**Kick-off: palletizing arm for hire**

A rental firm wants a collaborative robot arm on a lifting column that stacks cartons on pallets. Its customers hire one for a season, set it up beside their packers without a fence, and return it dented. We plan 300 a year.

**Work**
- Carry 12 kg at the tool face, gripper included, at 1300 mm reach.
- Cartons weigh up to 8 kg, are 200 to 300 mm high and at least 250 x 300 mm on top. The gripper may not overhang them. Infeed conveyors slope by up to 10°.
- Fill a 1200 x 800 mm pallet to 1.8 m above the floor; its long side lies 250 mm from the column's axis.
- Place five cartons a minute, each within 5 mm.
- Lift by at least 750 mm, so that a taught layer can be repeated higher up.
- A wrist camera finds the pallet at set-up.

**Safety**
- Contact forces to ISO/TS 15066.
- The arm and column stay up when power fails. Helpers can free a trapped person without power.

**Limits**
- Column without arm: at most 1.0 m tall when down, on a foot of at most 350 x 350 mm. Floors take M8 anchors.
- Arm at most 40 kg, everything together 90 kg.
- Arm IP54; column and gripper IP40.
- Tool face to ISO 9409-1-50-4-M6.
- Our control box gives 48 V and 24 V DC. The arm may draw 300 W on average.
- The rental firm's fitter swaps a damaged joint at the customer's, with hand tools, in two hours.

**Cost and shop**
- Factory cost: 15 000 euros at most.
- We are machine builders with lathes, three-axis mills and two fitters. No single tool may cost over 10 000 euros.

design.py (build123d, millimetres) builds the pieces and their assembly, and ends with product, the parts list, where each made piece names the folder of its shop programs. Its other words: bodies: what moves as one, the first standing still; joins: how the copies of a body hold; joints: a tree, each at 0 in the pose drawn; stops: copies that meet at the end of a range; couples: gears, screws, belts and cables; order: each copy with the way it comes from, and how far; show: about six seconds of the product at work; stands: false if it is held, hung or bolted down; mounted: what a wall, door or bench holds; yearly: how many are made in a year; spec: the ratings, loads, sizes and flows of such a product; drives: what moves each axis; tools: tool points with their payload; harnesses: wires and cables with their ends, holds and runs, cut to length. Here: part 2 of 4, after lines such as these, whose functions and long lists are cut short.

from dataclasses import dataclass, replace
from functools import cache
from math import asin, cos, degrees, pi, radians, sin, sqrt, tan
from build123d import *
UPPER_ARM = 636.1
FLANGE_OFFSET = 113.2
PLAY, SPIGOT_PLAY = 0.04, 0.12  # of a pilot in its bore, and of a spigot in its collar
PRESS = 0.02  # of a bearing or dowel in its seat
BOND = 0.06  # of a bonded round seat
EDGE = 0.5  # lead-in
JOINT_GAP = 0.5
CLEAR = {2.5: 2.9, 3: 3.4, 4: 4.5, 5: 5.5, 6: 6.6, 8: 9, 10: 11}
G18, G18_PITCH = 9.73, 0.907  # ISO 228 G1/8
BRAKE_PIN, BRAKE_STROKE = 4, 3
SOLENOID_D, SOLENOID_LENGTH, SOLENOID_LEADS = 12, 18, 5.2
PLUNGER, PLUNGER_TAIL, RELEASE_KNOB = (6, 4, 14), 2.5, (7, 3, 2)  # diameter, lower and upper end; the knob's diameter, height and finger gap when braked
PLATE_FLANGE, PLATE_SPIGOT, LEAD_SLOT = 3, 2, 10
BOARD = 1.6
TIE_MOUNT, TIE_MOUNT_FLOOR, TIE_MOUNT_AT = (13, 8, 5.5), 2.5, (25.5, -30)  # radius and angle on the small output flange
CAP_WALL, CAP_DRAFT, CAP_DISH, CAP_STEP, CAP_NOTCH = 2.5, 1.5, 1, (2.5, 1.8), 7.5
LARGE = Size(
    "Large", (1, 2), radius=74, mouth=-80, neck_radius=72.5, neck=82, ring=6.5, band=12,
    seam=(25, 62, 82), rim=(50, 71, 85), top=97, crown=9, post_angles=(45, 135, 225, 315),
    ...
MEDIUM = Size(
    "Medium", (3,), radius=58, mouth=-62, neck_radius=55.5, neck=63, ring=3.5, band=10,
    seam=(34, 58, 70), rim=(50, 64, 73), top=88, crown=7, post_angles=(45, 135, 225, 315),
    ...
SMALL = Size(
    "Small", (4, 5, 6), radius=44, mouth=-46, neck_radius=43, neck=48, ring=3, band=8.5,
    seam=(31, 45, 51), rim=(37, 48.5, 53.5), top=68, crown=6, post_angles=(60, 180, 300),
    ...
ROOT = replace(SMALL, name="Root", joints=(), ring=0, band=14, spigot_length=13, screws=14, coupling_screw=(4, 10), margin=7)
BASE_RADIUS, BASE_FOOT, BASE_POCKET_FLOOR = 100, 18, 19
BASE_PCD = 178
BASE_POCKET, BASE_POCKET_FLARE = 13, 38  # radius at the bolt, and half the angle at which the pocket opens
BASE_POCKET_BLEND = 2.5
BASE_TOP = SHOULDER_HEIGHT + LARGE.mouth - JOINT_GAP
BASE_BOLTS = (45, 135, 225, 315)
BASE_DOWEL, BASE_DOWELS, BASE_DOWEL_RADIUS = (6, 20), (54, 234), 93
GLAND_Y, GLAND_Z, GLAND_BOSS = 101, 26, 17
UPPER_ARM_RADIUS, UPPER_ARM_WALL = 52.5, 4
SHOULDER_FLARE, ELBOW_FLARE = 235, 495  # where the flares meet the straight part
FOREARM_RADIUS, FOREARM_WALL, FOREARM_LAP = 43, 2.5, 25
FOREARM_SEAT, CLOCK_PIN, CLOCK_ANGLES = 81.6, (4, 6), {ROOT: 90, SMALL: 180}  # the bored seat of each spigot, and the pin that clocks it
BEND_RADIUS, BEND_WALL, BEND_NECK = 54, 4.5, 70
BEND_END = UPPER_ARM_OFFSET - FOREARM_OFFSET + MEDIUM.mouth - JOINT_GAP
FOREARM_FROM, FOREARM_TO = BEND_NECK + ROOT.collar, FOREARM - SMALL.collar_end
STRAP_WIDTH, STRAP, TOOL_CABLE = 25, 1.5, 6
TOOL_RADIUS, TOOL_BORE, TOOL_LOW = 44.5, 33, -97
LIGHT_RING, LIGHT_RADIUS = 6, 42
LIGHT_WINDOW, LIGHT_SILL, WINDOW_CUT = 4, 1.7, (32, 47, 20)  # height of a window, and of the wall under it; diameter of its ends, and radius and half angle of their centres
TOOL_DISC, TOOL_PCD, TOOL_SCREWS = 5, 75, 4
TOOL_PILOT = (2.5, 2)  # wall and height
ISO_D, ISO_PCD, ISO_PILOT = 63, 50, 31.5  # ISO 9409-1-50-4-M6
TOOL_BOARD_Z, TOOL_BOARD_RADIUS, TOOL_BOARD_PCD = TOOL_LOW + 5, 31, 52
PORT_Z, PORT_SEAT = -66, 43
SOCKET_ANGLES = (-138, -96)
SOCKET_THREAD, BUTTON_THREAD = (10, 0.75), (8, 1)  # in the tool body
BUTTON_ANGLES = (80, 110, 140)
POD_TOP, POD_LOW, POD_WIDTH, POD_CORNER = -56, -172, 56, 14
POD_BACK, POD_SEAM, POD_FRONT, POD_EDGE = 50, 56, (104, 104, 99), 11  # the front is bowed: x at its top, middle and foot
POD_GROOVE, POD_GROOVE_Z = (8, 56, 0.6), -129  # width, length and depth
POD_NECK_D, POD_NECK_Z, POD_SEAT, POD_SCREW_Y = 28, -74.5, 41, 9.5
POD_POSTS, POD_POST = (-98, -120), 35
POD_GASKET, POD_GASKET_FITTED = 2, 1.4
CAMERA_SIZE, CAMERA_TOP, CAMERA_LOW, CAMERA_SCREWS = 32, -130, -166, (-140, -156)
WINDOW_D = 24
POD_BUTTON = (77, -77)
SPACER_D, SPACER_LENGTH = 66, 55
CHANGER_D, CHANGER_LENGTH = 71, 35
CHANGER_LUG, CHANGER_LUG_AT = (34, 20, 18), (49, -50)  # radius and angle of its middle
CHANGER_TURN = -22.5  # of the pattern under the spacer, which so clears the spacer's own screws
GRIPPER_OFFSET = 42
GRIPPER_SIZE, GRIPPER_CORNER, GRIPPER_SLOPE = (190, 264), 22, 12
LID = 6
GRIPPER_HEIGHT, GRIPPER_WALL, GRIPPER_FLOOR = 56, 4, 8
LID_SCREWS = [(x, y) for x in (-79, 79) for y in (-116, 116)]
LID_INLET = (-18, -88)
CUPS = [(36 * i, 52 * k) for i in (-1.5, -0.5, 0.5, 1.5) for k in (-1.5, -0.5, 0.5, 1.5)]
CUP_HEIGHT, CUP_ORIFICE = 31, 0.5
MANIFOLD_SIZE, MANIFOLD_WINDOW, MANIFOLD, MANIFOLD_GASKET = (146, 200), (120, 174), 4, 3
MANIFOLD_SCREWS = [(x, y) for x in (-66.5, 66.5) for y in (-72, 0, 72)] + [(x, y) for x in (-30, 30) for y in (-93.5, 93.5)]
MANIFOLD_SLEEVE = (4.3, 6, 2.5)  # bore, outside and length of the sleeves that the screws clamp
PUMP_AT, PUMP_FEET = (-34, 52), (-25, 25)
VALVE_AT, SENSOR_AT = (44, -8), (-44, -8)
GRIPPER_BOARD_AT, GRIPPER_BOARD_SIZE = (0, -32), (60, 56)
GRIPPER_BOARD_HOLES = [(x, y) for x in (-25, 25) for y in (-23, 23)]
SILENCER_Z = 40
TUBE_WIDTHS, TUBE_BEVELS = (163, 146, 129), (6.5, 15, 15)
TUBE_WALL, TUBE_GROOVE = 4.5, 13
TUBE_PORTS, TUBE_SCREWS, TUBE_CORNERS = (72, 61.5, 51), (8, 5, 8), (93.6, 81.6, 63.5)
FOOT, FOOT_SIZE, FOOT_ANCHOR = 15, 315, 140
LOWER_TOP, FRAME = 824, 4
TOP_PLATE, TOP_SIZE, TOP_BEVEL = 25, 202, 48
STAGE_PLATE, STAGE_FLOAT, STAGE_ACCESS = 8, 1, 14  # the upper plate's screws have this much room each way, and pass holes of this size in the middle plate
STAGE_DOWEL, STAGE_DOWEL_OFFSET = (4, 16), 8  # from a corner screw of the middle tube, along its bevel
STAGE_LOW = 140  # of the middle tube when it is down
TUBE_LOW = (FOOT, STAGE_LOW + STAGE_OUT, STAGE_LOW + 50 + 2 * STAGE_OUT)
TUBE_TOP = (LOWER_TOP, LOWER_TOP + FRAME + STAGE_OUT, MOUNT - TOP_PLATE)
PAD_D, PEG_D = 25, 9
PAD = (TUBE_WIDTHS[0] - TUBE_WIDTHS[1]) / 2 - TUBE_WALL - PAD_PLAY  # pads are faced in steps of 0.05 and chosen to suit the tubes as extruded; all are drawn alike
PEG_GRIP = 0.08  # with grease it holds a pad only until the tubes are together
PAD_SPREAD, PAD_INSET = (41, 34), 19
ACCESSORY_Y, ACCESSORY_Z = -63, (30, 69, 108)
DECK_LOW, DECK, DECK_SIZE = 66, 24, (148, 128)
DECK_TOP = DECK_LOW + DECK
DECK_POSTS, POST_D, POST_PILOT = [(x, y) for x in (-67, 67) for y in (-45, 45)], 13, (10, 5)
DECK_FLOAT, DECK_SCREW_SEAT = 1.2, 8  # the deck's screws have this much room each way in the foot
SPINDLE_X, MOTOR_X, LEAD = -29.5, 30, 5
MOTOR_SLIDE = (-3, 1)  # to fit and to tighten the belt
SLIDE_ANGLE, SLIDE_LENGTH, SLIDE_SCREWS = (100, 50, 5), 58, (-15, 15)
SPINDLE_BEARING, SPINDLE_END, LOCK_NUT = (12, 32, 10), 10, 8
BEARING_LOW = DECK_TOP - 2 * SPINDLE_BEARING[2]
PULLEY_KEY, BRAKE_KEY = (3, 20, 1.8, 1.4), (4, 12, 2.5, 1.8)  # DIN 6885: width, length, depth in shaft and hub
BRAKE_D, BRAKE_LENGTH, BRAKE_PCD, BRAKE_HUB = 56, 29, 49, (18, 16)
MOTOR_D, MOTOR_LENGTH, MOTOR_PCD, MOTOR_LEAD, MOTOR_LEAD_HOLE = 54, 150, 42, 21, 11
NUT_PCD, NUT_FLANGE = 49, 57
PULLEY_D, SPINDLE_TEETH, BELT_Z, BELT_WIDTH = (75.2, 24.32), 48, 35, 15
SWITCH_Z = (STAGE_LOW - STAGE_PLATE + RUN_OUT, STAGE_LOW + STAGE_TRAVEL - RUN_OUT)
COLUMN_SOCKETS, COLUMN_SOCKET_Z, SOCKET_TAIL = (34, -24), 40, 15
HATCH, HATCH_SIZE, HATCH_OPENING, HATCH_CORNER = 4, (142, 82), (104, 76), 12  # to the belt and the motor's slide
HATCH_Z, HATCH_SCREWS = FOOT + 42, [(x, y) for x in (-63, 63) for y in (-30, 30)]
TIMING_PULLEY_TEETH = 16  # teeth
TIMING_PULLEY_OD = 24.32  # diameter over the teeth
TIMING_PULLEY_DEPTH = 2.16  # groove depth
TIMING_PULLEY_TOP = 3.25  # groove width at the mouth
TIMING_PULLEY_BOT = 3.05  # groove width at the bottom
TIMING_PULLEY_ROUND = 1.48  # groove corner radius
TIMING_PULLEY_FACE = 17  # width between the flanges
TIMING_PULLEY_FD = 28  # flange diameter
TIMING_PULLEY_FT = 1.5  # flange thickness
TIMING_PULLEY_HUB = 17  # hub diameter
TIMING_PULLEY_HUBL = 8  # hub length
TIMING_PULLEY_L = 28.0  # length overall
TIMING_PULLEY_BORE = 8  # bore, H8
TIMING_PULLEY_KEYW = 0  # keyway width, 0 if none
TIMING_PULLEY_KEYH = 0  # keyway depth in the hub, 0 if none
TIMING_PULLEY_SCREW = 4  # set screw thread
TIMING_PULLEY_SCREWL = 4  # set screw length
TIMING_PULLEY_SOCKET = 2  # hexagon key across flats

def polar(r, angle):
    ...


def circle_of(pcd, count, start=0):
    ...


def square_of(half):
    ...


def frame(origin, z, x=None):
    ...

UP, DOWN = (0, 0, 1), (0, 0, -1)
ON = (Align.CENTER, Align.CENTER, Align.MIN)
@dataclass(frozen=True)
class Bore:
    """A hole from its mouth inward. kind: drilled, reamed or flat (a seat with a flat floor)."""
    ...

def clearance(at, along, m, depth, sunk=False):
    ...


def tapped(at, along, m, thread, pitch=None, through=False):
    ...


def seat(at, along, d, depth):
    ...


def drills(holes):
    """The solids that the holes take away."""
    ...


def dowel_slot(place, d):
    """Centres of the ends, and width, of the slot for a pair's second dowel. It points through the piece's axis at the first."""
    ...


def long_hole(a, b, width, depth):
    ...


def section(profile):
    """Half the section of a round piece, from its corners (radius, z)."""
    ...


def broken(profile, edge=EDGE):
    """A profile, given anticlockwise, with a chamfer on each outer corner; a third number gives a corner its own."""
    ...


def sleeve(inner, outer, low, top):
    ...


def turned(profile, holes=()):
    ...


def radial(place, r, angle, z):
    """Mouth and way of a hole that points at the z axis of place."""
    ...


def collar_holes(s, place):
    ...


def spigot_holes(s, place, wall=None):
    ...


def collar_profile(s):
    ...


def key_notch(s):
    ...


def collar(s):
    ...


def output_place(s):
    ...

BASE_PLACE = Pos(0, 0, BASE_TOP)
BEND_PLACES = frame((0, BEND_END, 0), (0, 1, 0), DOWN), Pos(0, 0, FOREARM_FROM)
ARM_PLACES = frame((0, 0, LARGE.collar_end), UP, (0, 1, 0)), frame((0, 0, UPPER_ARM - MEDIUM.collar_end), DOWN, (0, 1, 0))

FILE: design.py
def make_solenoid():
    """Tubular, with an M8 x 1 nose that guides the pin and a bore for the plunger's tail; its spring lies inside."""
    nose, pin, tail, (d, low, top) = PLATE_FLANGE + PLATE_SPIGOT, BRAKE_PIN / 2 + 0.03, PLUNGER_TAIL / 2 + 0.1, PLUNGER
    return turned([(pin, -nose), (4, -nose), (4, 0), (SOLENOID_D / 2, 0), (SOLENOID_D / 2, SOLENOID_LENGTH), (tail, SOLENOID_LENGTH), (tail, top),
                   (d / 2 + 0.05, top), (d / 2 + 0.05, low - BRAKE_STROKE), (pin, low - BRAKE_STROKE)])


def make_brake_pin():
    """Drawn pulled in, 1 mm clear of the ratchet. With the cap off, its knob frees the joint without power for as long as it is pulled."""
    (d, low, top), (knob, height, gap), tail = PLUNGER, RELEASE_KNOB, PLUNGER_TAIL / 2
    neck = SOLENOID_LENGTH + BRAKE_STROKE + gap
    return turned(broken([(0, -7.5), (BRAKE_PIN / 2, -7.5), (BRAKE_PIN / 2, low), (d / 2, low), (d / 2, top), (tail, top), (tail, neck),
                          (knob / 2, neck), (knob / 2, neck + height, 0.8), (0, neck + height)], 0.2))


def make_tie_mount():
    """A saddle with a tunnel for the tie, over the sunk head of its screw."""
    length, _, height = TIE_MOUNT
    with BuildPart() as mount:
        Box(*TIE_MOUNT, align=ON)
        with Locations((0, 0, TIE_MOUNT_FLOOR)):
            Box(length, 3.2, 1.8, align=ON, mode=Mode.SUBTRACT)
            Cylinder(3.5, height, align=ON, mode=Mode.SUBTRACT)
        add(drills([clearance((0, 0, TIE_MOUNT_FLOOR), DOWN, 3, TIE_MOUNT_FLOOR, sunk=True)]), mode=Mode.SUBTRACT)
    return mount.part


# Base and links

def base_skin():
    neck = BASE_TOP - LARGE.collar
    with BuildPart() as pocket:
        with BuildSketch(Plane((BASE_PCD / 2, 0, BASE_POCKET_FLOOR))):
            with BuildLine():
                back = CenterArc((0, 0), BASE_POCKET, 90 + BASE_POCKET_FLARE, 180 - 2 * BASE_POCKET_FLARE)
                Polyline(back @ 0, back @ 0 + polar(30, BASE_POCKET_FLARE), back @ 1 + polar(30, -BASE_POCKET_FLARE), back @ 1)
            make_face()
        extrude(amount=neck, taper=-1.5)
        fillet(pocket.faces().sort_by(Axis.Z)[0].edges(), BASE_POCKET_BLEND)
    with BuildPart() as skin:
        with BuildSketch(Plane.XZ) as half:
            Polygon((0, 0), (BASE_RADIUS, 0), (BASE_RADIUS - 0.6, BASE_FOOT), (LARGE.neck_radius + 1.5, neck), (0, neck), align=None)
            fillet(half.vertices().sort_by_distance((BASE_RADIUS, BASE_FOOT, 0))[0], 12)
        revolve(axis=Axis.Z)
        add([Rot(0, 0, angle) * pocket.part for angle in BASE_BOLTS], mode=Mode.SUBTRACT)
        with BuildSketch(Plane.XZ.offset(-GLAND_Y)):
            with BuildLine():
                foot, flank = GLAND_BOSS + 1, Vector(0, GLAND_Z) + Vector(*polar(GLAND_BOSS, 2))
                Polyline((-flank.X, flank.Y), (-foot, 0), (foot, 0), flank)
                ThreePointArc(flank, (0, GLAND_Z + GLAND_BOSS), (-flank.X, flank.Y))
            make_face()
        extrude(amount=GLAND_Y - LARGE.spigot)
    return skin.part


def base_room():
    return [(0, 0), (LARGE.chamber + 5, 0), (LARGE.chamber, BASE_TOP - LARGE.collar), (0, BASE_TOP - LARGE.collar)]


BASE_SLOT, BASE_DOWEL_DEPTH = dowel_slot(polar(BASE_DOWEL_RADIUS, BASE_DOWELS[0]), BASE_DOWEL[0]), BASE_POCKET_FLOOR + BASE_POCKET_BLEND


def base_holes():
    return [*(clearance((*polar(BASE_PCD / 2, a), 0), UP, 10, BASE_POCKET_FLOOR) for a in BASE_BOLTS),
            Bore((*polar(BASE_DOWEL_RADIUS, BASE_DOWELS[1]), 0), UP, BASE_DOWEL[0], BASE_DOWEL_DEPTH, "reamed", through=True)]


def gland_holes():
    return [tapped((0, GLAND_Y, GLAND_Z), (0, -1, 0), 20, 12, 1.5), Bore((0, GLAND_Y, GLAND_Z), (0, -1, 0), 18.5, GLAND_Y - LARGE.chamber, through=True)]


def make_base():
    """The front dowel places it by a reamed hole, and the rear one clocks it by a slot."""
    with BuildPart() as base:
        add(base_skin())
        revolve(section(base_room()), Axis.Z, mode=Mode.SUBTRACT)
        add(BASE_PLACE * collar(LARGE))
        add([*drills(base_holes() + gland_holes()), long_hole(*BASE_SLOT, BASE_DOWEL_DEPTH)], mode=Mode.SUBTRACT)
    return base.part


ARM_ENDS = LARGE.collar_end - LARGE.spigot_length, UPPER_ARM - MEDIUM.collar_end + MEDIUM.spigot_length
SPIGOT_WALL = 7.5


def upper_arm_body(wall=0.0, stock=0.0):
    """The outside of the flared tube, with stock on its spigots; with a wall, the room in it."""
    low, top = LARGE.collar_end + 2 * wall, UPPER_ARM - MEDIUM.collar_end - 2 * wall
    a, b = (s.spigot - (SPIGOT_WALL if wall else SPIGOT_PLAY / 2 - stock) for s in (LARGE, MEDIUM))
    r, ends = UPPER_ARM_RADIUS - wall, ARM_ENDS
    with BuildPart() as body:
        with BuildSketch(Plane.XZ):
            with BuildLine():
                Line((r, SHOULDER_FLARE), (r, ELBOW_FLARE))
                shoulder = TangentArc((r, SHOULDER_FLARE), (LARGE.neck_radius - 1.7 * wall, low), tangent=(0, -1))
                elbow = TangentArc((r, ELBOW_FLARE), (MEDIUM.neck_radius - 1.2 * wall, top), tangent=(0, 1))
                spigots = [shoulder @ 1 - (0, stock), (a, low - stock), (a, ends[0]), (0, ends[0]), (0, ends[1]), (b, ends[1]), (b, top + stock), elbow @ 1 + (0, stock)]
                Polyline([shoulder @ 1, *spigots, elbow @ 1] if stock else spigots)
            make_face()
        revolve(axis=Axis.Z)
    return body.part


def upper_arm_holes():
    return spigot_holes(LARGE, ARM_PLACES[0], SPIGOT_WALL) + spigot_holes(MEDIUM, ARM_PLACES[1], SPIGOT_WALL)


def make_upper_arm():
    with BuildPart() as arm:
        add(upper_arm_body())
        ends = arm.edges().filter_by(GeomType.CIRCLE).group_by(Axis.Z)
        chamfer(ends[0] + ends[-1], EDGE)
        add(upper_arm_body(UPPER_ARM_WALL), mode=Mode.SUBTRACT)
        add(drills(upper_arm_holes()), mode=Mode.SUBTRACT)
    return arm.part


def bend_body(inside=False):
    """A ball with a short wide neck toward the elbow and a long slim one toward the forearm."""
    r = BEND_RADIUS - BEND_WALL * inside
    wide, slim = (MEDIUM.chamber, SMALL.chamber) if inside else (MEDIUM.neck_radius, SMALL.neck_radius + 0.5)
    with BuildPart() as body:
        with BuildSketch(Plane.YZ):
            with BuildLine():
                ball = ThreePointArc((0, -r), polar(r, -45), (r, 0))
                Bezier(ball @ 1, (r, 0.3 * BEND_NECK), (slim + 1.5, 0.7 * BEND_NECK), (slim, BEND_NECK))
                Polyline((slim, BEND_NECK), (0, BEND_NECK), (0, -r))
            make_face()
        revolve(axis=Axis.Z)
        with BuildSketch(Plane((0, 0, 0), x_dir=DOWN, z_dir=(1, 0, 0))):
            with BuildLine():
                length = BEND_END - MEDIUM.collar
                Bezier((r - 3, 0), (wide + 2 * inside, length / 2), (wide, length))
                Polyline((wide, length), (0, length), (0, 0), (r - 3, 0))
            make_face()
        revolve(axis=Axis.Y)
    return body.part


def make_elbow_bend():
    with BuildPart() as bend:
        add(bend_body())
        add(bend_body(inside=True), mode=Mode.SUBTRACT)
        add([BEND_PLACES[0] * collar(MEDIUM), BEND_PLACES[1] * collar(ROOT)])
    return bend.part


def clock_hole(r, angle, z, d, wall):
    return Bore(*map(tuple, radial(Location(), r, angle, z)), d, wall + 0.5, "reamed", through=True)


def forearm_tube_holes():
    """Both are reamed in one jig, which makes J4 parallel to J3."""
    return [clock_hole(FOREARM_RADIUS, CLOCK_ANGLES[ROOT], z, CLOCK_PIN[0], FOREARM_WALL) for z in (FOREARM_FROM + FOREARM_LAP / 2, FOREARM_TO - FOREARM_LAP / 2)]


def make_forearm_tube():
    """The floors of its two seats set the link's length."""
    r, bore, low, top = FOREARM_SEAT / 2, FOREARM_RADIUS - FOREARM_WALL, FOREARM_FROM + FOREARM_LAP, FOREARM_TO - FOREARM_LAP
    return turned(broken([(r, FOREARM_FROM, EDGE), (FOREARM_RADIUS, FOREARM_FROM), (FOREARM_RADIUS, FOREARM_TO), (r, FOREARM_TO, EDGE), (r, top), (bore, top), (bore, low), (r, low)], 0), forearm_tube_holes())


def forearm_spigot_profile(s):
    bore, nose, lap = s.spigot - 6, s.spigot - SPIGOT_PLAY / 2, FOREARM_SEAT / 2 - BOND
    return broken([(bore, -s.spigot_length), (nose, -s.spigot_length), (nose, 0), (lap, 0), (lap, FOREARM_LAP, 0.05), (lap - 3, FOREARM_LAP), (lap - 3, 4), (bore, 4)])


def forearm_spigot_holes(s):
    return [*spigot_holes(s, Location(), 6), clock_hole(FOREARM_SEAT / 2, CLOCK_ANGLES[s], FOREARM_LAP / 2, CLOCK_PIN[0] - PRESS, 3)]


def make_forearm_spigot(s):
    return turned(forearm_spigot_profile(s), forearm_spigot_holes(s))


def strap_eye(radius):
    return radius + STRAP + TOOL_CABLE / 2


def make_strap(radius):
    """One turn round the tube, and a second over the cable."""
    with BuildPart() as strap:
        with BuildSketch():
            Circle(radius + STRAP)
            Polygon(polar(radius, -22), (strap_eye(radius) + 3, -3), (strap_eye(radius) + 3, 3), polar(radius, 22), align=None)
            with Locations((strap_eye(radius), 0)):
                Circle(TOOL_CABLE / 2 + STRAP)
                Circle(TOOL_CABLE / 2, mode=Mode.SUBTRACT)
            Circle(radius, mode=Mode.SUBTRACT)
        extrude(amount=STRAP_WIDTH / 2, both=True)
    return strap.part


# Tool end and camera pod

def tool_body_profile():
    top = SMALL.mouth - JOINT_GAP
    return [*broken([(TOOL_BORE, TOOL_LOW), (LIGHT_RADIUS - 0.1, TOOL_LOW), (LIGHT_RADIUS - 0.1, TOOL_LOW + LIGHT_RING), (TOOL_RADIUS, TOOL_LOW + LIGHT_RING, 0.3),
                     (TOOL_RADIUS, top - SMALL.collar), (TOOL_BORE, top - SMALL.collar, 0)])[:-1],
            *((r, top + z) for r, z in collar_profile(SMALL)[1:-1]), (TOOL_BORE, top - SMALL.spigot_length)]


TOOL_SCREW_PLACES = circle_of(TOOL_PCD, TOOL_SCREWS, 45)
WINDOW_ANGLES = [k * 360 / TOOL_SCREWS for k in range(TOOL_SCREWS)]
TOOL_BOARD_HOLES = circle_of(TOOL_BOARD_PCD, 4)


def tool_body_holes():
    """Those in its end, and those round it: sockets, buttons and the pod's seat."""
    here, wall = Location(), TOOL_RADIUS - TOOL_BORE + 1
    ports = [radial(here, TOOL_RADIUS, a, PORT_Z) for a in SOCKET_ANGLES + BUTTON_ANGLES]
    mounts = [SOCKET_THREAD] * len(SOCKET_ANGLES) + [BUTTON_THREAD] * len(BUTTON_ANGLES)
    pod = radial(here, TOOL_RADIUS, 0, POD_NECK_Z)
    return ([tapped((*p, TOOL_LOW), UP, 4, 8.5) for p in TOOL_SCREW_PLACES],
            [*(seat(*p, 11.5, TOOL_RADIUS - PORT_SEAT) for p in ports), *(tapped(*p, m, wall, pitch, through=True) for p, (m, pitch) in zip(ports, mounts)),
             seat(*pod, POD_NECK_D, TOOL_RADIUS - POD_SEAT), clearance(*pod, 10, wall),
             *(tapped((POD_SEAT, y, POD_NECK_Z), (-1, 0, 0), 4, 11, through=True) for y in (-POD_SCREW_Y, POD_SCREW_Y)),
             *collar_holes(SMALL, output_place(SMALL))])


def make_tool_body():
    """Between the flange's screws, four windows open the light ring to the lamps under the board."""
    d, r, half = WINDOW_CUT
    with BuildPart() as body:
        revolve(Rot(0, 0, 42) * section(tool_body_profile()), Axis.Z)
        with BuildSketch(Plane.XY.offset(TOOL_LOW + LIGHT_SILL)):
            for angle in WINDOW_ANGLES:
                SlotArc(Edge.make_three_point_arc(*(polar(r, angle + a) for a in (-half, 0, half))), d)
        extrude(amount=LIGHT_WINDOW, mode=Mode.SUBTRACT)
        add([output_place(SMALL) * key_notch(SMALL), *drills(sum(tool_body_holes(), []))], mode=Mode.SUBTRACT)
    return body.part


def light_ring_profile():
    return broken(sleeve(LIGHT_RADIUS, TOOL_RADIUS, TOOL_LOW, TOOL_LOW + LIGHT_RING), 0.3)


def make_light_ring():
    return turned(light_ring_profile())


def tool_flange_profile():
    face, pilot, inner, crest = -FLANGE_OFFSET, TOOL_BORE - PLAY / 2, TOOL_BORE - TOOL_PILOT[0], TOOL_LOW + TOOL_PILOT[1]
    return broken([(0, face + 6), (ISO_PILOT / 2, face + 6), (ISO_PILOT / 2, face), (ISO_D / 2, face), (ISO_D / 2, TOOL_LOW - TOOL_DISC), (TOOL_RADIUS, TOOL_LOW - TOOL_DISC, 1.5),
                   (TOOL_RADIUS, TOOL_LOW, 0.3), (pilot, TOOL_LOW), (pilot, crest), (inner, crest), (inner, TOOL_LOW), (0, TOOL_LOW)])


def tool_flange_holes():
    """ISO 9409-1-50-4-M6, its own screws, and the standoffs of the board."""
    return [*(tapped((*p, -FLANGE_OFFSET), UP, 6, 11) for p in circle_of(ISO_PCD, 4, 45)), Bore((ISO_PCD / 2, 0, -FLANGE_OFFSET), UP, 6, 6, "reamed"),
            *(clearance((*p, TOOL_LOW - TOOL_DISC), UP, 4, TOOL_DISC, sunk=True) for p in TOOL_SCREW_PLACES),
            *(tapped((*p, TOOL_LOW), DOWN, 3, 5.5) for p in TOOL_BOARD_HOLES)]


def make_tool_flange():
    return turned(tool_flange_profile(), tool_flange_holes())


def make_tool_board():
    with BuildPart() as board:
        Cylinder(TOOL_BOARD_RADIUS, BOARD, align=ON)
        with Locations(*TOOL_BOARD_HOLES):
            Hole(1.6)
    return board.part


def pod_outline(x, inset=0.0):
    with BuildSketch(Plane.YZ.offset(x)) as outline:
        with Locations((0, (POD_TOP + POD_LOW) / 2)):
            RectangleRounded(POD_WIDTH - 2 * inset, POD_TOP - POD_LOW - 2 * inset, POD_CORNER - inset)
    return outline.sketch


POD_STEP = 1.5  # the back's step that locates the cover
POD_LEDGE = POD_SEAM - POD_STEP - POD_GASKET_FITTED


def pod_back_holes():
    inward = (-1, 0, 0)
    return [clearance((POD_SEAM, 0, POD_NECK_Z), inward, 10, POD_SEAM - POD_SEAT), *(clearance((POD_SEAM, y, POD_NECK_Z), inward, 4, POD_SEAM - POD_SEAT) for y in (-POD_SCREW_Y, POD_SCREW_Y)),
            *(tapped((POD_SEAM, 0, z), inward, 3, POD_SEAM - POD_BACK, through=True) for z in POD_POSTS), *(clearance((POD_SEAM, 0, z), inward, 3, POD_SEAM - POD_BACK) for z in CAMERA_SCREWS)]


def make_pod_back():
    with BuildPart() as back:
        extrude(pod_outline(POD_BACK), amount=POD_LEDGE - POD_BACK)
        extrude(pod_outline(POD_LEDGE, CAP_WALL + 0.3), amount=POD_SEAM - POD_LEDGE)
        with Locations(frame((POD_SEAT, 0, POD_NECK_Z), (1, 0, 0))):
            Cylinder(POD_NECK_D / 2 - 0.1, POD_BACK - POD_SEAT, align=ON)
        add(drills(pod_back_holes()), mode=Mode.SUBTRACT)
    return back.part


def make_pod_gasket():
    with BuildPart() as gasket:
        with BuildSketch():
            RectangleRounded(POD_WIDTH, POD_TOP - POD_LOW, POD_CORNER)
            offset(amount=-CAP_WALL - 0.3, mode=Mode.SUBTRACT)
        extrude(amount=POD_GASKET)
    return gasket.part


def pod_body(wall=0.0):
    with BuildPart() as body:
        extrude(pod_outline(POD_SEAM - POD_STEP, wall), amount=POD_WIDTH, taper=CAP_DRAFT)
        with BuildSketch(Plane.XZ):
            with BuildLine():
                bow = ThreePointArc(*((x - wall, z) for x, z in zip(POD_FRONT, (POD_TOP, (POD_TOP + POD_LOW) / 2, POD_LOW))))
                Polyline(bow @ 1, (POD_BACK, POD_LOW - 1), (POD_BACK, POD_TOP + 1), bow @ 0)
            make_face()
        extrude(amount=POD_WIDTH, both=True, mode=Mode.INTERSECT)
        fillet(body.faces().sort_by(Axis.X)[-1].edges(), POD_EDGE - wall)
        with Locations(*[frame((POD_SEAM + POD_POST + CAP_WALL - wall, 0, z), (1, 0, 0)) for z in POD_POSTS]):
            Cone(3.5 + 0.7 * wall, 4 + 0.7 * wall, 15, align=ON, mode=Mode.SUBTRACT)
    return body.part


def pod_lean(x):
    return (x - POD_SEAM + POD_STEP) * tan(radians(CAP_DRAFT))


LENS_X = POD_SEAM + CAMERA_SIZE / 2
WINDOW_PLACE = frame((LENS_X, 0, POD_LOW + pod_lean(LENS_X)), (sin(radians(CAP_DRAFT)), 0, -cos(radians(CAP_DRAFT))))
POD_BUTTON_PLACE = frame((POD_BUTTON[0], pod_lean(POD_BUTTON[0]) - POD_WIDTH / 2, POD_BUTTON[1]), (sin(radians(CAP_DRAFT)), -cos(radians(CAP_DRAFT)), 0))


def pod_cover_holes():
    """Those along the draw, and the two across it: window and button."""
    return ([clearance((POD_SEAM + POD_POST + CAP_WALL, 0, z), (-1, 0, 0), 3, CAP_WALL) for z in POD_POSTS],
            [Bore(tuple(WINDOW_PLACE.position - Vector(0, 0, 1)), UP, WINDOW_D + 0.2, CAP_WALL + 2), Bore(tuple(POD_BUTTON_PLACE.position - Vector(0, 1, 0)), (0, 1, 0), 8.3, CAP_WALL + 2)])


def pod_grooves():
    """One runs along the seam on each side."""
    width, length, depth = POD_GROOVE
    with BuildPart() as grooves:
        with BuildSketch(Plane.YZ.offset(POD_SEAM - POD_STEP)):
            with Locations((0, POD_GROOVE_Z)), GridLocations(POD_WIDTH + width - 2 * depth, 0, 2, 1):
                Rectangle(width, length)
        extrude(amount=width, taper=CAP_DRAFT)
    return grooves.solids()


def make_pod_cover():
    with BuildPart() as cover:
        add(pod_body())
        add([pod_body(CAP_WALL), *pod_grooves(), *drills(sum(pod_cover_holes(), []))], mode=Mode.SUBTRACT)
    return cover.part


def camera_holes():
    return [tapped((POD_SEAM, 0, z), (1, 0, 0), 3, 6, through=True) for z in CAMERA_SCREWS]


def make_camera():
    """It looks along the tool's axis, where a gripper as wide as this one fills its view."""
    with BuildPart() as camera:
        with Locations((LENS_X, 0, CAMERA_LOW)):
            Cylinder(WINDOW_D / 2, 5, align=ON)  # ring lamp
            Cylinder(7, 2, align=ON, mode=Mode.SUBTRACT)  # lens
            with Locations((0, 0, 5)):
                Box(CAMERA_SIZE, CAMERA_SIZE, CAMERA_TOP - CAMERA_LOW - 5, align=ON)
        add(drills(camera_holes()), mode=Mode.SUBTRACT)
    return camera.part


def make_window():
    return turned(sleeve(0, WINDOW_D / 2, -2, 0))


def make_button():
    return turned([(0, -11), (4, -11), (4, 0), (5.5, 0), (5.5, 1.2), (4.7, 2), (3.8, 2), (3.5, 3), (0, 3.3)])


def make_tool_socket():
    """IEC 61076-2-104: the plug's M8 x 1 screws 7 mm into its body."""
    r = SOCKET_THREAD[0] / 2
    return turned([(0, -11), (r, -11), (r, 0), (5.5, 0), (5.5, 2), (3.4, 2), (3.4, -5), (2.6, -5), (2.6, 1), (0, 1)])


# Gripper

def spacer_profile():
    return broken([(12, 6 - SPACER_LENGTH), (ISO_PILOT / 2, 6 - SPACER_LENGTH), (ISO_PILOT / 2, -SPACER_LENGTH), (SPACER_D / 2, -SPACER_LENGTH), (SPACER_D / 2, 0),
                   (ISO_PILOT / 2 - PLAY / 2, 0), (ISO_PILOT / 2 - PLAY / 2, 5), (12, 5)])


SPACER_GRIP = 31
CHANGER_SCREWS, CHANGER_DOWEL = circle_of(ISO_PCD, 4, CHANGER_TURN + 45), polar(ISO_PCD / 2, CHANGER_TURN)

def spacer_holes():
    """ISO 9409-1-50-4-M6 at both ends."""
    low = -SPACER_LENGTH
    return [*(clearance((*p, 0), DOWN, 6, SPACER_GRIP) for p in circle_of(ISO_PCD, 4, 45)), Bore((ISO_PCD / 2, 0, 0), DOWN, 6 - PRESS, 8, "reamed"),
            *(seat((*p, low), UP, 10.5, SPACER_LENGTH - SPACER_GRIP) for p in circle_of(ISO_PCD, 4, 45)), *(tapped((*p, low), UP, 6, 12) for p in CHANGER_SCREWS),
            Bore((*CHANGER_DOWEL, low), UP, 6 - PRESS, 8, "reamed")]


def make_spacer():
    return turned(spacer_profile(), spacer_holes())


def changer_holes():
    return [tapped((*p, -CHANGER_LENGTH), UP, 6, 12, through=True) for p in circle_of(ISO_PCD, 4, 45)]


def make_changer():
    low, r, pilot = -CHANGER_LENGTH, CHANGER_D / 2, ISO_PILOT / 2 - 0.1
    body = turned(broken([(0, low - 3), (pilot, low - 3), (pilot, low), (r, low), (r, -15), (r - 1, -15), (r - 1, -14), (r, -14), (r, 0, 2), (pilot, 0), (pilot, 5), (0, 5)], 0.3),
                  [*changer_holes(), *(h for p in CHANGER_SCREWS for h in (clearance((*p, 0), DOWN, 6, 10), seat((*p, low), UP, 10.5, CHANGER_LENGTH - 10))),
                   Bore((*CHANGER_DOWEL, 0), DOWN, 6, 6, "reamed"), Bore((ISO_PCD / 2, 0, low), UP, 6, 7, "reamed")])
    with BuildPart() as changer:
        add(body)
        with BuildSketch(Plane.XY.offset(-3)):
            with Locations(Rot(0, 0, CHANGER_LUG_AT[1]) * Pos(CHANGER_LUG_AT[0], 0)):
                RectangleRounded(*CHANGER_LUG[:2], 3)  # the housing of its signal contacts
        extrude(amount=-CHANGER_LUG[2])
    return changer.part


def lid_holes():
    return [*(clearance((*p, LID), DOWN, 5, LID, sunk=True) for p in LID_SCREWS), tapped((*LID_INLET, LID), DOWN, 8, LID, 1, through=True),
            Bore((ISO_PCD / 2 - GRIPPER_OFFSET, 0, LID), DOWN, 6 - PRESS, LID, "reamed", through=True)]


def make_gripper_lid():
    with BuildPart() as lid:
        with BuildSketch():
            RectangleRounded(*GRIPPER_SIZE, GRIPPER_CORNER)
            with Locations((-GRIPPER_OFFSET, 0)):
                Circle(ISO_PILOT / 2 + 0.1, mode=Mode.SUBTRACT)
                with Locations(*circle_of(ISO_PCD, 4, 45)):
                    Circle(CLEAR[6] / 2, mode=Mode.SUBTRACT)
        extrude(amount=LID)
        add(drills(lid_holes()), mode=Mode.SUBTRACT)
    return lid.part


SILENCER_PLACE = frame((0, (GRIPPER_HEIGHT - SILENCER_Z) * tan(radians(GRIPPER_SLOPE)) - GRIPPER_SIZE[1] / 2, SILENCER_Z), (0, *polar(-1, GRIPPER_SLOPE)))


def gripper_tray(stock=0.0):
    """Outside and room of the casting; stock lies on its rim, its underside and the land of the manifold."""
    grow = 2 * stock * tan(radians(GRIPPER_SLOPE))
    rim = Plane.XY.offset(GRIPPER_HEIGHT + stock).reverse()
    with BuildPart() as room:
        with BuildSketch(rim):
            RectangleRounded(*(v + grow - 2 * GRIPPER_WALL for v in GRIPPER_SIZE), GRIPPER_CORNER + grow / 2 - GRIPPER_WALL)
        extrude(amount=GRIPPER_HEIGHT + stock - GRIPPER_FLOOR + 2, taper=GRIPPER_SLOPE)
        fillet(room.faces().sort_by(Axis.Z)[0].edges(), 3)
        with Locations(*LID_SCREWS):
            Cone(11, 9, GRIPPER_HEIGHT + 5, align=ON, mode=Mode.SUBTRACT)
        with BuildSketch(Plane.XY.offset(GRIPPER_FLOOR - 3)):
            RectangleRounded(*(v + 2 for v in MANIFOLD_SIZE), 13)
        extrude(amount=3 + stock, taper=10, mode=Mode.SUBTRACT)
    with BuildPart() as tray:
        with BuildSketch(rim):
            RectangleRounded(*(v + grow for v in GRIPPER_SIZE), GRIPPER_CORNER + grow / 2)
        extrude(amount=GRIPPER_HEIGHT + 2 * stock, taper=GRIPPER_SLOPE)
    return tray.part, room.part


def gripper_body_holes():
    return [*(tapped((*p, GRIPPER_HEIGHT), DOWN, 5, 12) for p in LID_SCREWS), *(tapped((*p, 0), UP, G18, GRIPPER_FLOOR, G18_PITCH, through=True) for p in CUPS),
            *(tapped((*p, 0), UP, 4, GRIPPER_FLOOR, through=True) for p in MANIFOLD_SCREWS),
            tapped(SILENCER_PLACE.position, -Plane(SILENCER_PLACE).z_dir, G18, GRIPPER_WALL + 0.5, G18_PITCH, through=True)]


def make_gripper_body():
    tray, room = gripper_tray()
    with BuildPart() as body:
        add(tray)
        add([room, *drills(gripper_body_holes())], mode=Mode.SUBTRACT)
    return body.part


def make_manifold_gasket():
    """Its window is the vacuum gallery over the cups."""
    with BuildPart() as gasket:
        with BuildSketch():
            RectangleRounded(*MANIFOLD_SIZE, 12)
            RectangleRounded(*MANIFOLD_WINDOW, 6, mode=Mode.SUBTRACT)
            with Locations(*MANIFOLD_SCREWS):
                Circle(MANIFOLD_SLEEVE[1] / 2 + 0.1, mode=Mode.SUBTRACT)
        extrude(amount=MANIFOLD_GASKET)
    return gasket.part


GRIPPER_POSTS = [(GRIPPER_BOARD_AT[0] + x, GRIPPER_BOARD_AT[1] + y) for x, y in GRIPPER_BOARD_HOLES]
PUMP_SCREWS = [(PUMP_AT[0], PUMP_AT[1] + y) for y in PUMP_FEET]


def manifold_holes():
    """All are closed with thread sealant."""
    return [*(tapped((*p, MANIFOLD), DOWN, 3, MANIFOLD, through=True) for p in GRIPPER_POSTS), *(tapped((*p, MANIFOLD), DOWN, 4, MANIFOLD, through=True) for p in PUMP_SCREWS),
            *(tapped((*p, MANIFOLD), DOWN, G18, MANIFOLD, G18_PITCH, through=True) for p in (VALVE_AT, SENSOR_AT))]


def make_manifold_plate():
    with BuildPart() as plate:
        with BuildSketch():
            RectangleRounded(*MANIFOLD_SIZE, 12)
            with Locations(*MANIFOLD_SCREWS):
                Circle(CLEAR[4] / 2, mode=Mode.SUBTRACT)
            with Locations(PUMP_AT):
                Circle(4, mode=Mode.SUBTRACT)
        extrude(amount=MANIFOLD)
        add(drills(manifold_holes()), mode=Mode.SUBTRACT)
    return plate.part


def make_gripper_board():
    with BuildPart() as board:
        with BuildSketch():
            RectangleRounded(*GRIPPER_BOARD_SIZE, 3)
            with Locations(*GRIPPER_BOARD_HOLES):
                Circle(1.6, mode=Mode.SUBTRACT)
        extrude(amount=BOARD)
    return board.part


def make_pump():
    """Its inlet, with an O-ring of its own, lies under the head; it blows into the gripper's body, which the silencer vents."""
    with BuildPart() as pump:
        Box(36, 38, 36, align=ON)
        Box(20, 60, 5, align=ON)
        with Locations(frame((18, 0, 19), (1, 0, 0))):
            Cylinder(17, 58, align=ON)
        with Locations(*[(0, y, 5) for y in PUMP_FEET]):
            Hole(CLEAR[4] / 2, 5)
        Hole(3)
    return pump.part


def make_fitting(thread, length, flats, hexagon, body, height, bore=0.0, depth=None):
    """A bought piece that is screwed into a wall: stud below z = 0, then a hexagon and a round body."""
    with BuildPart() as fitting:
        with BuildSketch():
            RegularPolygon(flats / 2, 6, major_radius=False)
        extrude(amount=hexagon)
        revolve(section(broken([(0, -length), (thread / 2, -length), (thread / 2, 0), (body / 2, 0, 0), (body / 2, height, min(body / 8, height - hexagon)), (0, height)])), Axis.Z)
        if bore:
            with Locations((0, 0, -length)):
                Cylinder(bore / 2, depth or length + height, align=ON, mode=Mode.SUBTRACT)
    return fitting.part


def make_silencer():
    """A round, domed head with a hexagon socket."""
    with BuildPart() as silencer:
        Cylinder(8.5, 5, align=ON)
        fillet(silencer.edges().sort_by(Axis.Z)[-1], 4)
        revolve(section(sleeve(2.5, G18 / 2, -6, 0)), Axis.Z)
        with BuildSketch(Plane.XY.offset(5)):
            RegularPolygon(2, 6, major_radius=False)
        extrude(amount=-3, mode=Mode.SUBTRACT)
    return silencer.part


def make_cup():
    """The orifice in its stud lets an uncovered cup leak only 2 l/min of the pump's 20."""
    with BuildPart() as cup:
        with BuildSketch():
            RegularPolygon(7, 6, major_radius=False)
        extrude(amount=-5)
        revolve(section([(0, 7.5), (0, -11), (4, -12), (11.5, -17), (5.5, -23), (13.5, -CUP_HEIGHT), (15, -CUP_HEIGHT), (8, -23), (14, -17), (6, -11), (6, -5), (G18 / 2, -5), (G18 / 2, 7.5)]), Axis.Z)
        with Locations((0, 0, -CUP_HEIGHT)):
            Cylinder(1.75, CUP_HEIGHT + 6, align=ON, mode=Mode.SUBTRACT)
        Hole(CUP_ORIFICE / 2)
    return cup.part


# Column: stage 0 is the lower tube, 1 the middle, 2 the upper

def bevelled(width, bevel):
    a, b = width / 2, width / 2 - bevel
    return [(a, -b), (a, b), (b, a), (-b, a), (-a, b), (-a, -b), (-b, -a), (b, -a)]


def tube_section(stage):
    """Outline, with a fine groove in each face, and hollow; the solid corners take the screws."""
    a, g, corners = TUBE_WIDTHS[stage] / 2, TUBE_GROOVE, bevelled(TUBE_WIDTHS[stage], TUBE_BEVELS[stage])
    vee = [(a, g - 1.2), (a - 0.8, g), (a, g + 1.2)]
    grooves = [vee, [(y, x) for x, y in vee[::-1]], [(-x, y) for x, y in vee[::-1]], [(y, -x) for x, y in vee]]
    inside = 2 * (a - TUBE_WALL)
    return [p for k in range(4) for p in (corners[2 * k], *grooves[k], corners[2 * k + 1])], bevelled(inside, round(inside - TUBE_CORNERS[stage] * sqrt(2), 1))


def pad_places(stage, top):
    """Pads sit inside the top of a tube and outside its foot; z points from the tube's wall to the tube that slides."""
    face = TUBE_WIDTHS[stage] / 2 - TUBE_WALL * top
    z, spread = (TUBE_TOP[stage] - PAD_INSET, PAD_SPREAD[stage]) if top else (TUBE_LOW[stage] + PAD_INSET, PAD_SPREAD[stage - 1])
    return [Rot(0, 0, a) * frame((face, y, z), (-1 if top else 1, 0, 0)) for a in (0, 90, 180, 270) for y in (-spread, spread)]


PAD_SETS = ((0, True), (1, True), (1, False), (2, False))
STAGE_DOWELS = [tuple(side * (TUBE_PORTS[1] + v) for v in polar(STAGE_DOWEL_OFFSET, -45)) for side in (-1, 1)]
ACCESSORY_PLACES = [frame((-TUBE_WIDTHS[0] / 2, ACCESSORY_Y, LOWER_TOP - z), (-1, 0, 0)) for z in ACCESSORY_Z]
# The end switches are set from outside. They sense steel only, and the middle plate is the only steel that comes near them.
SWITCH_PLACES = [frame((0, TUBE_WIDTHS[0] / 2, z), (0, 1, 0)) for z in SWITCH_Z]
HATCH_PLACE = frame((0, TUBE_WIDTHS[0] / 2, HATCH_Z), (0, 1, 0), (1, 0, 0))
COLUMN_SOCKET_PLACES = [frame((x, TUBE_WIDTHS[0] / 2 + HATCH, COLUMN_SOCKET_Z), (0, 1, 0)) for x in COLUMN_SOCKETS]


def tube_holes(stage):
    ports, m = square_of(TUBE_PORTS[stage]), TUBE_SCREWS[stage]
    holes = [*(tapped((*p, TUBE_LOW[stage]), UP, m, 2 * m + 4) for p in ports), *(tapped((*p, TUBE_TOP[stage]), DOWN, *((m, 20) if stage == 2 else (3, 8))) for p in ports)]
    for top in (top for k, top in PAD_SETS if k == stage):
        for place in pad_places(stage, top):
            way = Plane(place).z_dir
            holes.append(Bore(tuple(place.position - way * TUBE_WALL * top), tuple(way if top else -way), PEG_D, TUBE_WALL + PEG_D * (stage == 2), through=True))
    if stage == 0:
        holes += [tapped(p.position, (1, 0, 0), 5, 7) for p in ACCESSORY_PLACES] + [tapped((HATCH_PLACE * Pos(*p)).position, (0, -1, 0), 4, 7.5) for p in HATCH_SCREWS]
        holes += [tapped(p.position, (0, -1, 0), 8, TUBE_WALL, 1, through=True) for p in SWITCH_PLACES]
    if stage == 1:
        holes += [Bore((*p, TUBE_LOW[1]), UP, STAGE_DOWEL[0] - PRESS, STAGE_DOWEL[1] - STAGE_PLATE + 1, "reamed") for p in STAGE_DOWELS]
    return holes


def make_column_tube(stage):
    """Its ends are milled square to the faces on which the pads slide."""
    outline, hollow = tube_section(stage)
    with BuildPart() as tube:
        with BuildSketch(Plane.XY.offset(TUBE_LOW[stage])):
            Polygon(*outline, align=None)
            Polygon(*hollow, align=None, mode=Mode.SUBTRACT)
        extrude(amount=TUBE_TOP[stage] - TUBE_LOW[stage])
        if stage == 0:
            with BuildSketch(Plane.XZ):
                with Locations((0, FOOT)):
                    RectangleRounded(HATCH_OPENING[0], 2 * HATCH_OPENING[1], HATCH_CORNER)
            extrude(amount=-TUBE_WIDTHS[0], mode=Mode.SUBTRACT)
        add(drills(tube_holes(stage)), mode=Mode.SUBTRACT)
    return tube.part


def hatch_holes():
    return [*(clearance((*p, HATCH), DOWN, 4, HATCH, sunk=True) for p in HATCH_SCREWS),
            *(tapped((x, HATCH_Z - COLUMN_SOCKET_Z, HATCH), DOWN, 16, HATCH, 1.5, through=True) for x in COLUMN_SOCKETS)]


def make_hatch():
    with BuildPart() as hatch:
        with BuildSketch():
            RectangleRounded(*HATCH_SIZE, 5)
        extrude(amount=HATCH)
        add(drills(hatch_holes()), mode=Mode.SUBTRACT)
    return hatch.part


def slide_pad_profile(stock=0.0):
    """The pocket in its face holds grease; the next tube keeps its peg in the hole. Stock lies on the face."""
    peg, face = (PEG_D + PEG_GRIP) / 2, PAD + stock
    return [(0, -TUBE_WALL), (PEG_D / 2 - 0.3, -TUBE_WALL), (peg, -2.8), (peg, 0), (PAD_D / 2, 0), (PAD_D / 2 - 0.05, PAD - 1), (PAD_D / 2 - 1.5, face), (2.4, face), (2.2, -2), (0, -2)]


def make_slide_pad():
    return turned(slide_pad_profile())


def top_frame_holes(stage):
    return [clearance((*p, FRAME), DOWN, 3, FRAME, sunk=True) for p in square_of(TUBE_PORTS[stage])]


def make_top_frame(stage):
    with BuildPart() as rim:
        with BuildSketch():
            Polygon(*bevelled(TUBE_WIDTHS[stage], TUBE_BEVELS[stage]), align=None)
            Polygon(*bevelled(TUBE_WIDTHS[stage + 1] + 1.2, TUBE_BEVELS[stage + 1] + 0.4), align=None, mode=Mode.SUBTRACT)
        extrude(amount=FRAME)
        add(drills(top_frame_holes(stage)), mode=Mode.SUBTRACT)
    return rim.part


def foot_holes():
    return [*(clearance((*p, 0), UP, 8, FOOT, sunk=True) for p in square_of(TUBE_PORTS[0])), *(Bore((*p, 0), UP, 6 + 2 * DECK_FLOAT, FOOT, through=True) for p in DECK_POSTS),
            *(seat((*p, 0), UP, 15, DECK_SCREW_SEAT) for p in DECK_POSTS)]


def make_foot():
    with BuildPart() as foot:
        with BuildSketch():
            RectangleRounded(FOOT_SIZE, FOOT_SIZE, 15)
            with PolarLocations(FOOT_ANCHOR, 4):
                with GridLocations(0, 110, 1, 3):  # twelve M8 anchors
                    Circle(5.5, mode=Mode.SUBTRACT)
        extrude(amount=FOOT)
        add(drills(foot_holes()), mode=Mode.SUBTRACT)
    return foot.part


def top_plate_holes():
    ports = square_of(TUBE_PORTS[2])
    return [*(clearance((*p, TOP_PLATE), DOWN, 8, TOP_PLATE) for p in ports), *(seat((*p, TOP_PLATE), DOWN, 14, 11) for p in ports),
            *(tapped((*polar(BASE_PCD / 2, a), TOP_PLATE), DOWN, 10, 17) for a in BASE_BOLTS), *(Bore((*polar(BASE_DOWEL_RADIUS, a), TOP_PLATE), DOWN, BASE_DOWEL[0] - PRESS, 11, "reamed") for a in BASE_DOWELS)]


def make_top_plate():
    with BuildPart() as plate:
        with BuildSketch():
            Polygon(*bevelled(TOP_SIZE, TOP_BEVEL), align=None)
        extrude(amount=TOP_PLATE)
        add(drills(top_plate_holes()), mode=Mode.SUBTRACT)
    return plate.part


NUT_SCREWS = [(SPINDLE_X + x, y) for x, y in circle_of(NUT_PCD, 4, 45)]
MOTOR_SCREWS = [(MOTOR_X + x, y) for x, y in circle_of(MOTOR_PCD, 4, 45)]
NUT_BODY = (32, 38)
STAGE_SLOT = dowel_slot(STAGE_DOWELS[1], STAGE_DOWEL[0])


def stage_plate_holes(stage):
    """The middle plate is dowelled to its tube by a hole and a slot; the upper one floats on its screws until the spindle has centred it."""
    plain = lambda places, d, kind="drilled": [Bore((*p, STAGE_PLATE), DOWN, d, STAGE_PLATE, kind, through=True) for p in places]
    nut, middle, upper = [tapped((*p, STAGE_PLATE), DOWN, 4, STAGE_PLATE, through=True) for p in NUT_SCREWS], *map(square_of, TUBE_PORTS[1:])
    if stage == 2:
        return nut + plain(upper, TUBE_SCREWS[2] + 2 * STAGE_FLOAT)
    return nut + plain(middle, CLEAR[TUBE_SCREWS[1]]) + plain(upper, STAGE_ACCESS) + plain(STAGE_DOWELS[:1], STAGE_DOWEL[0], "reamed")


def stage_plate_blank(stage, stock=0.0):
    """Stock lies on both faces and in the bore that centres the ball nut."""
    with BuildPart() as blank:
        with BuildSketch(Plane.XY.offset(-stock)):
            Polygon(*bevelled(TUBE_WIDTHS[stage], TUBE_BEVELS[stage]), align=None)
            with Locations((SPINDLE_X, 0)):
                Circle(NUT_BODY[stage - 1] / 2 - stock, mode=Mode.SUBTRACT)
            with Locations((MOTOR_X, 0)):
                Circle(MOTOR_D / 2 + 1.5, mode=Mode.SUBTRACT)
        extrude(amount=STAGE_PLATE + 2 * stock)
    return blank.part


def make_stage_plate(stage):
    """The floor of the middle or upper tube; the motor passes through it."""
    with BuildPart() as plate:
        add(stage_plate_blank(stage))
        add(drills(stage_plate_holes(stage)), mode=Mode.SUBTRACT)
        if stage == 1:
            add(long_hole(*STAGE_SLOT, STAGE_PLATE), mode=Mode.SUBTRACT)
    return plate.part


BRAKE_WAY = (SPINDLE_X, 50)
BRAKE_SCREWS = circle_of(BRAKE_PCD, 3, 180)
MOTOR_WAY, MOTOR_WAY_D = (MOTOR_X + sum(MOTOR_SLIDE) / 2, 0), MOTOR_D + MOTOR_SLIDE[1] - MOTOR_SLIDE[0] + 1
SLIDE_BACK = DECK_SIZE[1] / 2 + SLIDE_ANGLE[2]


def deck_holes():
    """In its top, its underside and its back edge."""
    return ([Bore((*BRAKE_WAY, DECK), DOWN, 12, DECK, sink=14, through=True), *(tapped((SPINDLE_X + x, y, DECK), DOWN, 3, 8) for x, y in BRAKE_SCREWS)],
            [*(seat((*p, 0), UP, *POST_PILOT) for p in DECK_POSTS), *(tapped((*p, POST_PILOT[1]), UP, 6, DECK - POST_PILOT[1], through=True) for p in DECK_POSTS)],
            [tapped((MOTOR_X + x, DECK_SIZE[1] / 2, DECK / 2), (0, -1, 0), 5, 12) for x in SLIDE_SCREWS])


def make_deck():
    with BuildPart() as deck:
        with BuildSketch():
            Rectangle(*DECK_SIZE)
            chamfer(vertices(), 11)
            with Locations(MOTOR_WAY):
                Circle(MOTOR_WAY_D / 2, mode=Mode.SUBTRACT)
        extrude(amount=DECK)
        with Locations((SPINDLE_X, 0, DECK)):
            CounterBoreHole(SPINDLE_BEARING[1] / 2 - 2.5, (SPINDLE_BEARING[1] - PRESS) / 2, DECK_TOP - BEARING_LOW)
        add(drills(sum(deck_holes(), [])), mode=Mode.SUBTRACT)
    return deck.part


def deck_post_profile():
    bore, pilot, top = CLEAR[6] / 2, POST_PILOT[0] / 2 - PLAY / 2, DECK_LOW + POST_PILOT[1] - 0.5
    return broken([(bore, FOOT), (POST_D / 2, FOOT), (POST_D / 2, DECK_LOW), (pilot, DECK_LOW), (pilot, top, EDGE), (bore, top)], 0)


def make_deck_post():
    return turned(deck_post_profile())


def motor_slide_holes():
    """For the motor's pilot, screws and leads."""
    wall = SLIDE_ANGLE[2]
    return [Bore((0, SLIDE_BACK, 0), UP, 22, wall, through=True), Bore((-MOTOR_LEAD, SLIDE_BACK, 0), UP, MOTOR_LEAD_HOLE, wall, sink=MOTOR_LEAD_HOLE + 1, through=True),
            *(clearance((x, SLIDE_BACK + y, 0), UP, 4, wall, sunk=True) for x, y in circle_of(MOTOR_PCD, 4, 45))]


def motor_slide_slots():
    """x and z of the centres of each slot's ends."""
    return [[(x + move, SLIDE_ANGLE[2] + DECK / 2) for move in MOTOR_SLIDE] for x in SLIDE_SCREWS]


def make_motor_slide():
    """An angle that carries the motor under the deck. Two screws that face the hatch clamp it to the deck's edge."""
    long, short, wall = SLIDE_ANGLE
    with BuildPart() as slide:
        with BuildSketch(Plane.YZ):
            Polygon((0, 0), (long, 0), (long, wall), (wall, wall), (wall, short), (0, short), align=None)
        extrude(amount=SLIDE_LENGTH / 2, both=True)
        with BuildSketch(Plane.XZ):
            for a, b in motor_slide_slots():
                SlotCenterPoint((Vector(a) + Vector(b)) / 2, b, CLEAR[5])
        extrude(amount=-wall, mode=Mode.SUBTRACT)
        add(drills(motor_slide_holes()), mode=Mode.SUBTRACT)
    return slide.part


def lift_motor_holes():
    return [tapped((*p, 0), UP, 4, 8, through=True) for p in circle_of(MOTOR_PCD, 4, 45)]


def make_lift_motor():
    return turned(broken([(4.05, -2, 0), (11 - PLAY / 2, -2), (11 - PLAY / 2, 0), (MOTOR_D / 2, 0), (MOTOR_D / 2, MOTOR_LENGTH, 3), (0, MOTOR_LENGTH), (0, 100), (14, 100), (14, 12), (4.05, 12, 0)]), lift_motor_holes())


PULLEY_SCREW_Z = BELT_Z + BELT_WIDTH + 7


def shaft_flat(r, low):
    """Where a pulley's set screw bears."""
    return Solid.make_box(10, 2, 8, Plane((-5, r - 0.5, PULLEY_SCREW_Z - 4 - low)))


def make_lift_rotor():
    low = DECK_LOW
    with BuildPart() as rotor:
        revolve(section(broken([(0, BELT_Z - 2 - low), (4, BELT_Z - 2 - low), (4, 12.1), (13.5, 12.1), (13.5, 99.9), (0, 99.9)])), Axis.Z)
        add(shaft_flat(4, low), mode=Mode.SUBTRACT)
    return rotor.part


def make_timing_pulley_pulley():
    with BuildSketch() as groove:
        Polygon((0.3, TIMING_PULLEY_TOP / 2), (-TIMING_PULLEY_DEPTH, TIMING_PULLEY_BOT / 2), (-TIMING_PULLEY_DEPTH, -TIMING_PULLEY_BOT / 2), (0.3, -TIMING_PULLEY_TOP / 2), align=None)
        fillet(groove.vertices().sort_by(Axis.X)[:2], TIMING_PULLEY_ROUND)
    with BuildPart() as pulley:
        with Locations((0, 0, TIMING_PULLEY_HUBL)):
            Cylinder(TIMING_PULLEY_OD / 2 - TIMING_PULLEY_DEPTH - 0.4, TIMING_PULLEY_L - TIMING_PULLEY_HUBL, align=(Align.CENTER, Align.CENTER, Align.MIN))
        with Locations((0, 0, TIMING_PULLEY_HUBL), (0, 0, TIMING_PULLEY_L - TIMING_PULLEY_FT)):
            Cylinder(TIMING_PULLEY_FD / 2, TIMING_PULLEY_FT, align=(Align.CENTER, Align.CENTER, Align.MIN))
        Cylinder(TIMING_PULLEY_HUB / 2, TIMING_PULLEY_HUBL, align=(Align.CENTER, Align.CENTER, Align.MIN))
        Cylinder(TIMING_PULLEY_BORE / 2, 3 * TIMING_PULLEY_L, mode=Mode.SUBTRACT)
        if TIMING_PULLEY_KEYW:
            with Locations((TIMING_PULLEY_BORE / 4 + TIMING_PULLEY_KEYH / 2, 0, 0)):
                Box(TIMING_PULLEY_BORE / 2 + TIMING_PULLEY_KEYH, TIMING_PULLEY_KEYW, 3 * TIMING_PULLEY_L, mode=Mode.SUBTRACT)
        for turn in (0, 90):  # threaded holes for the set screws
            with Locations(Location((0, 0, TIMING_PULLEY_HUBL / 2), (0, 0, turn)) * Location((0, 0, 0), (0, 90, 0))):
                Cylinder(TIMING_PULLEY_SCREW / 2 + 0.03, TIMING_PULLEY_HUB, align=(Align.CENTER, Align.CENTER, Align.MIN), mode=Mode.SUBTRACT)
        with BuildSketch(Plane.XY.offset(TIMING_PULLEY_HUBL + TIMING_PULLEY_FT)):
            Circle(TIMING_PULLEY_OD / 2)
            Circle(TIMING_PULLEY_OD / 2 - TIMING_PULLEY_DEPTH - 0.4, mode=Mode.SUBTRACT)
            with PolarLocations(TIMING_PULLEY_OD / 2, TIMING_PULLEY_TEETH):
                add(groove.sketch, mode=Mode.SUBTRACT)
        extrude(amount=TIMING_PULLEY_FACE)
    return pulley.part


def make_timing_pulley_set_screws():
    with BuildPart() as screws:
        for turn, start in ((0, TIMING_PULLEY_BORE / 2 + TIMING_PULLEY_KEYH), (90, TIMING_PULLEY_BORE / 2)):  # one bears on the key, if any, the other on the shaft
            with BuildSketch(Plane(Location((0, 0, TIMING_PULLEY_HUBL / 2), (0, 0, turn)) * Location((start, 0, 0), (0, 90, 0)))):
                Circle(TIMING_PULLEY_SCREW / 2)
            extrude(amount=TIMING_PULLEY_SCREWL)
            with BuildSketch(Plane(Location((0, 0, TIMING_PULLEY_HUBL / 2), (0, 0, turn)) * Location((start + TIMING_PULLEY_SCREWL, 0, 0), (0, 90, 0)))):
                RegularPolygon(TIMING_PULLEY_SOCKET / 2, 6, major_radius=False)
            extrude(amount=-TIMING_PULLEY_SCREWL / 2, mode=Mode.SUBTRACT)
    return screws.part


MOTOR_PULLEY = frame((MOTOR_X, 0, PULLEY_SCREW_Z + TIMING_PULLEY_HUBL / 2), DOWN, (-1, 0, 0))  # the screw over the shaft's flat is drawn before it is tightened
SPINDLE = Pos(SPINDLE_X, 0, 0)
KEY_PLACES = {PULLEY_KEY: frame((0, PULLEY_KEY[2] - SPINDLE_END / 2, BELT_Z + 11), (0, -1, 0), UP),
              BRAKE_KEY: frame((0, BRAKE_KEY[2] - SPINDLE_BEARING[0] / 2, DECK_TOP + BRAKE_HUB[1] / 2), (0, -1, 0), UP)}
PULLEY_HUB, PULLEY_TOP = SPINDLE_END / 2 + 5.5, BEARING_LOW - LOCK_NUT - 1


def keyway(key, bore):
    return Solid.make_box(key[0], bore / 2 + key[3], STAGE_LOW, Plane((-key[0] / 2, -bore / 2 - key[3], 0)))


def pulley_holes():
    return [tapped((0, PULLEY_HUB, PULLEY_SCREW_Z), (0, -1, 0), 4, 6, through=True)]


def make_spindle_pulley():
    """It has no flanges, and more than the belt's width of room under it, so that the belt slips off downward; laid flat, it then passes under the screw's hexagon."""
    r, bore, low, high = PULLEY_D[0] / 2, SPINDLE_END / 2 + 0.01, BELT_Z - 2, BELT_Z + BELT_WIDTH + 2
    with BuildPart() as wheel:
        add(turned([(bore, low), (r, low), (r, high), (PULLEY_HUB, high), (PULLEY_HUB, PULLEY_TOP), (bore, PULLEY_TOP)], pulley_holes()))
        add(keyway(PULLEY_KEY, SPINDLE_END), mode=Mode.SUBTRACT)
        with BuildSketch(Plane.XY.offset(low)):
            with PolarLocations(r, SPINDLE_TEETH):
                SlotOverall(2 * TIMING_PULLEY_DEPTH, TIMING_PULLEY_BOT)
        extrude(amount=high - low, mode=Mode.SUBTRACT)
    return wheel.part


def make_key(sizes):
    with BuildPart() as key:
        with BuildSketch():
            SlotOverall(sizes[1], sizes[0])
        extrude(amount=sizes[0])
    return key.part


def make_spindle_brake():
    """Flange, springs and coil. It holds the screw itself, which the loaded arm turns with 0.95 N m before friction, and its flange keeps the bearings' outer rings in."""
    r, bore, top = BRAKE_D / 2, BRAKE_HUB[0] / 2 + 1, DECK_TOP + BRAKE_LENGTH
    return turned([(x, DECK_TOP + z) for x, z in broken([(13, 0), (r, 0), (r, BRAKE_LENGTH, 1), (bore, BRAKE_LENGTH), (bore, 9.1), (21.5, 9.1), (21.5, 3.9), (13, 3.9)], 0)],
                  [clearance((*p, top), DOWN, 3, BRAKE_LENGTH) for p in BRAKE_SCREWS])


def make_spindle_brake_rotor():
    """Drawn released. Its hub is the spacer between the screw's shoulder and the bearings."""
    bore, hub = SPINDLE_BEARING[0] / 2 + 0.01, BRAKE_HUB[0] / 2
    with BuildPart() as rotor:
        revolve(section([(x, DECK_TOP + z) for x, z in ((bore, 0), (hub, 0), (hub, 4), (21, 4), (21, 9), (hub, 9), (hub, BRAKE_HUB[1]), (bore, BRAKE_HUB[1]))]), Axis.Z)
        add(keyway(BRAKE_KEY, SPINDLE_BEARING[0]), mode=Mode.SUBTRACT)
    return rotor.part


def make_lock_nut():
    """M12 x 1; its nose bears on the inner ring only."""
    with BuildPart() as nut:
        with BuildSketch():
            RegularPolygon(9.5, 6, major_radius=False)
        extrude(amount=LOCK_NUT - 1)
        Cylinder(8.8, LOCK_NUT, align=ON)
        Hole(SPINDLE_BEARING[0] / 2)
    return nut.part
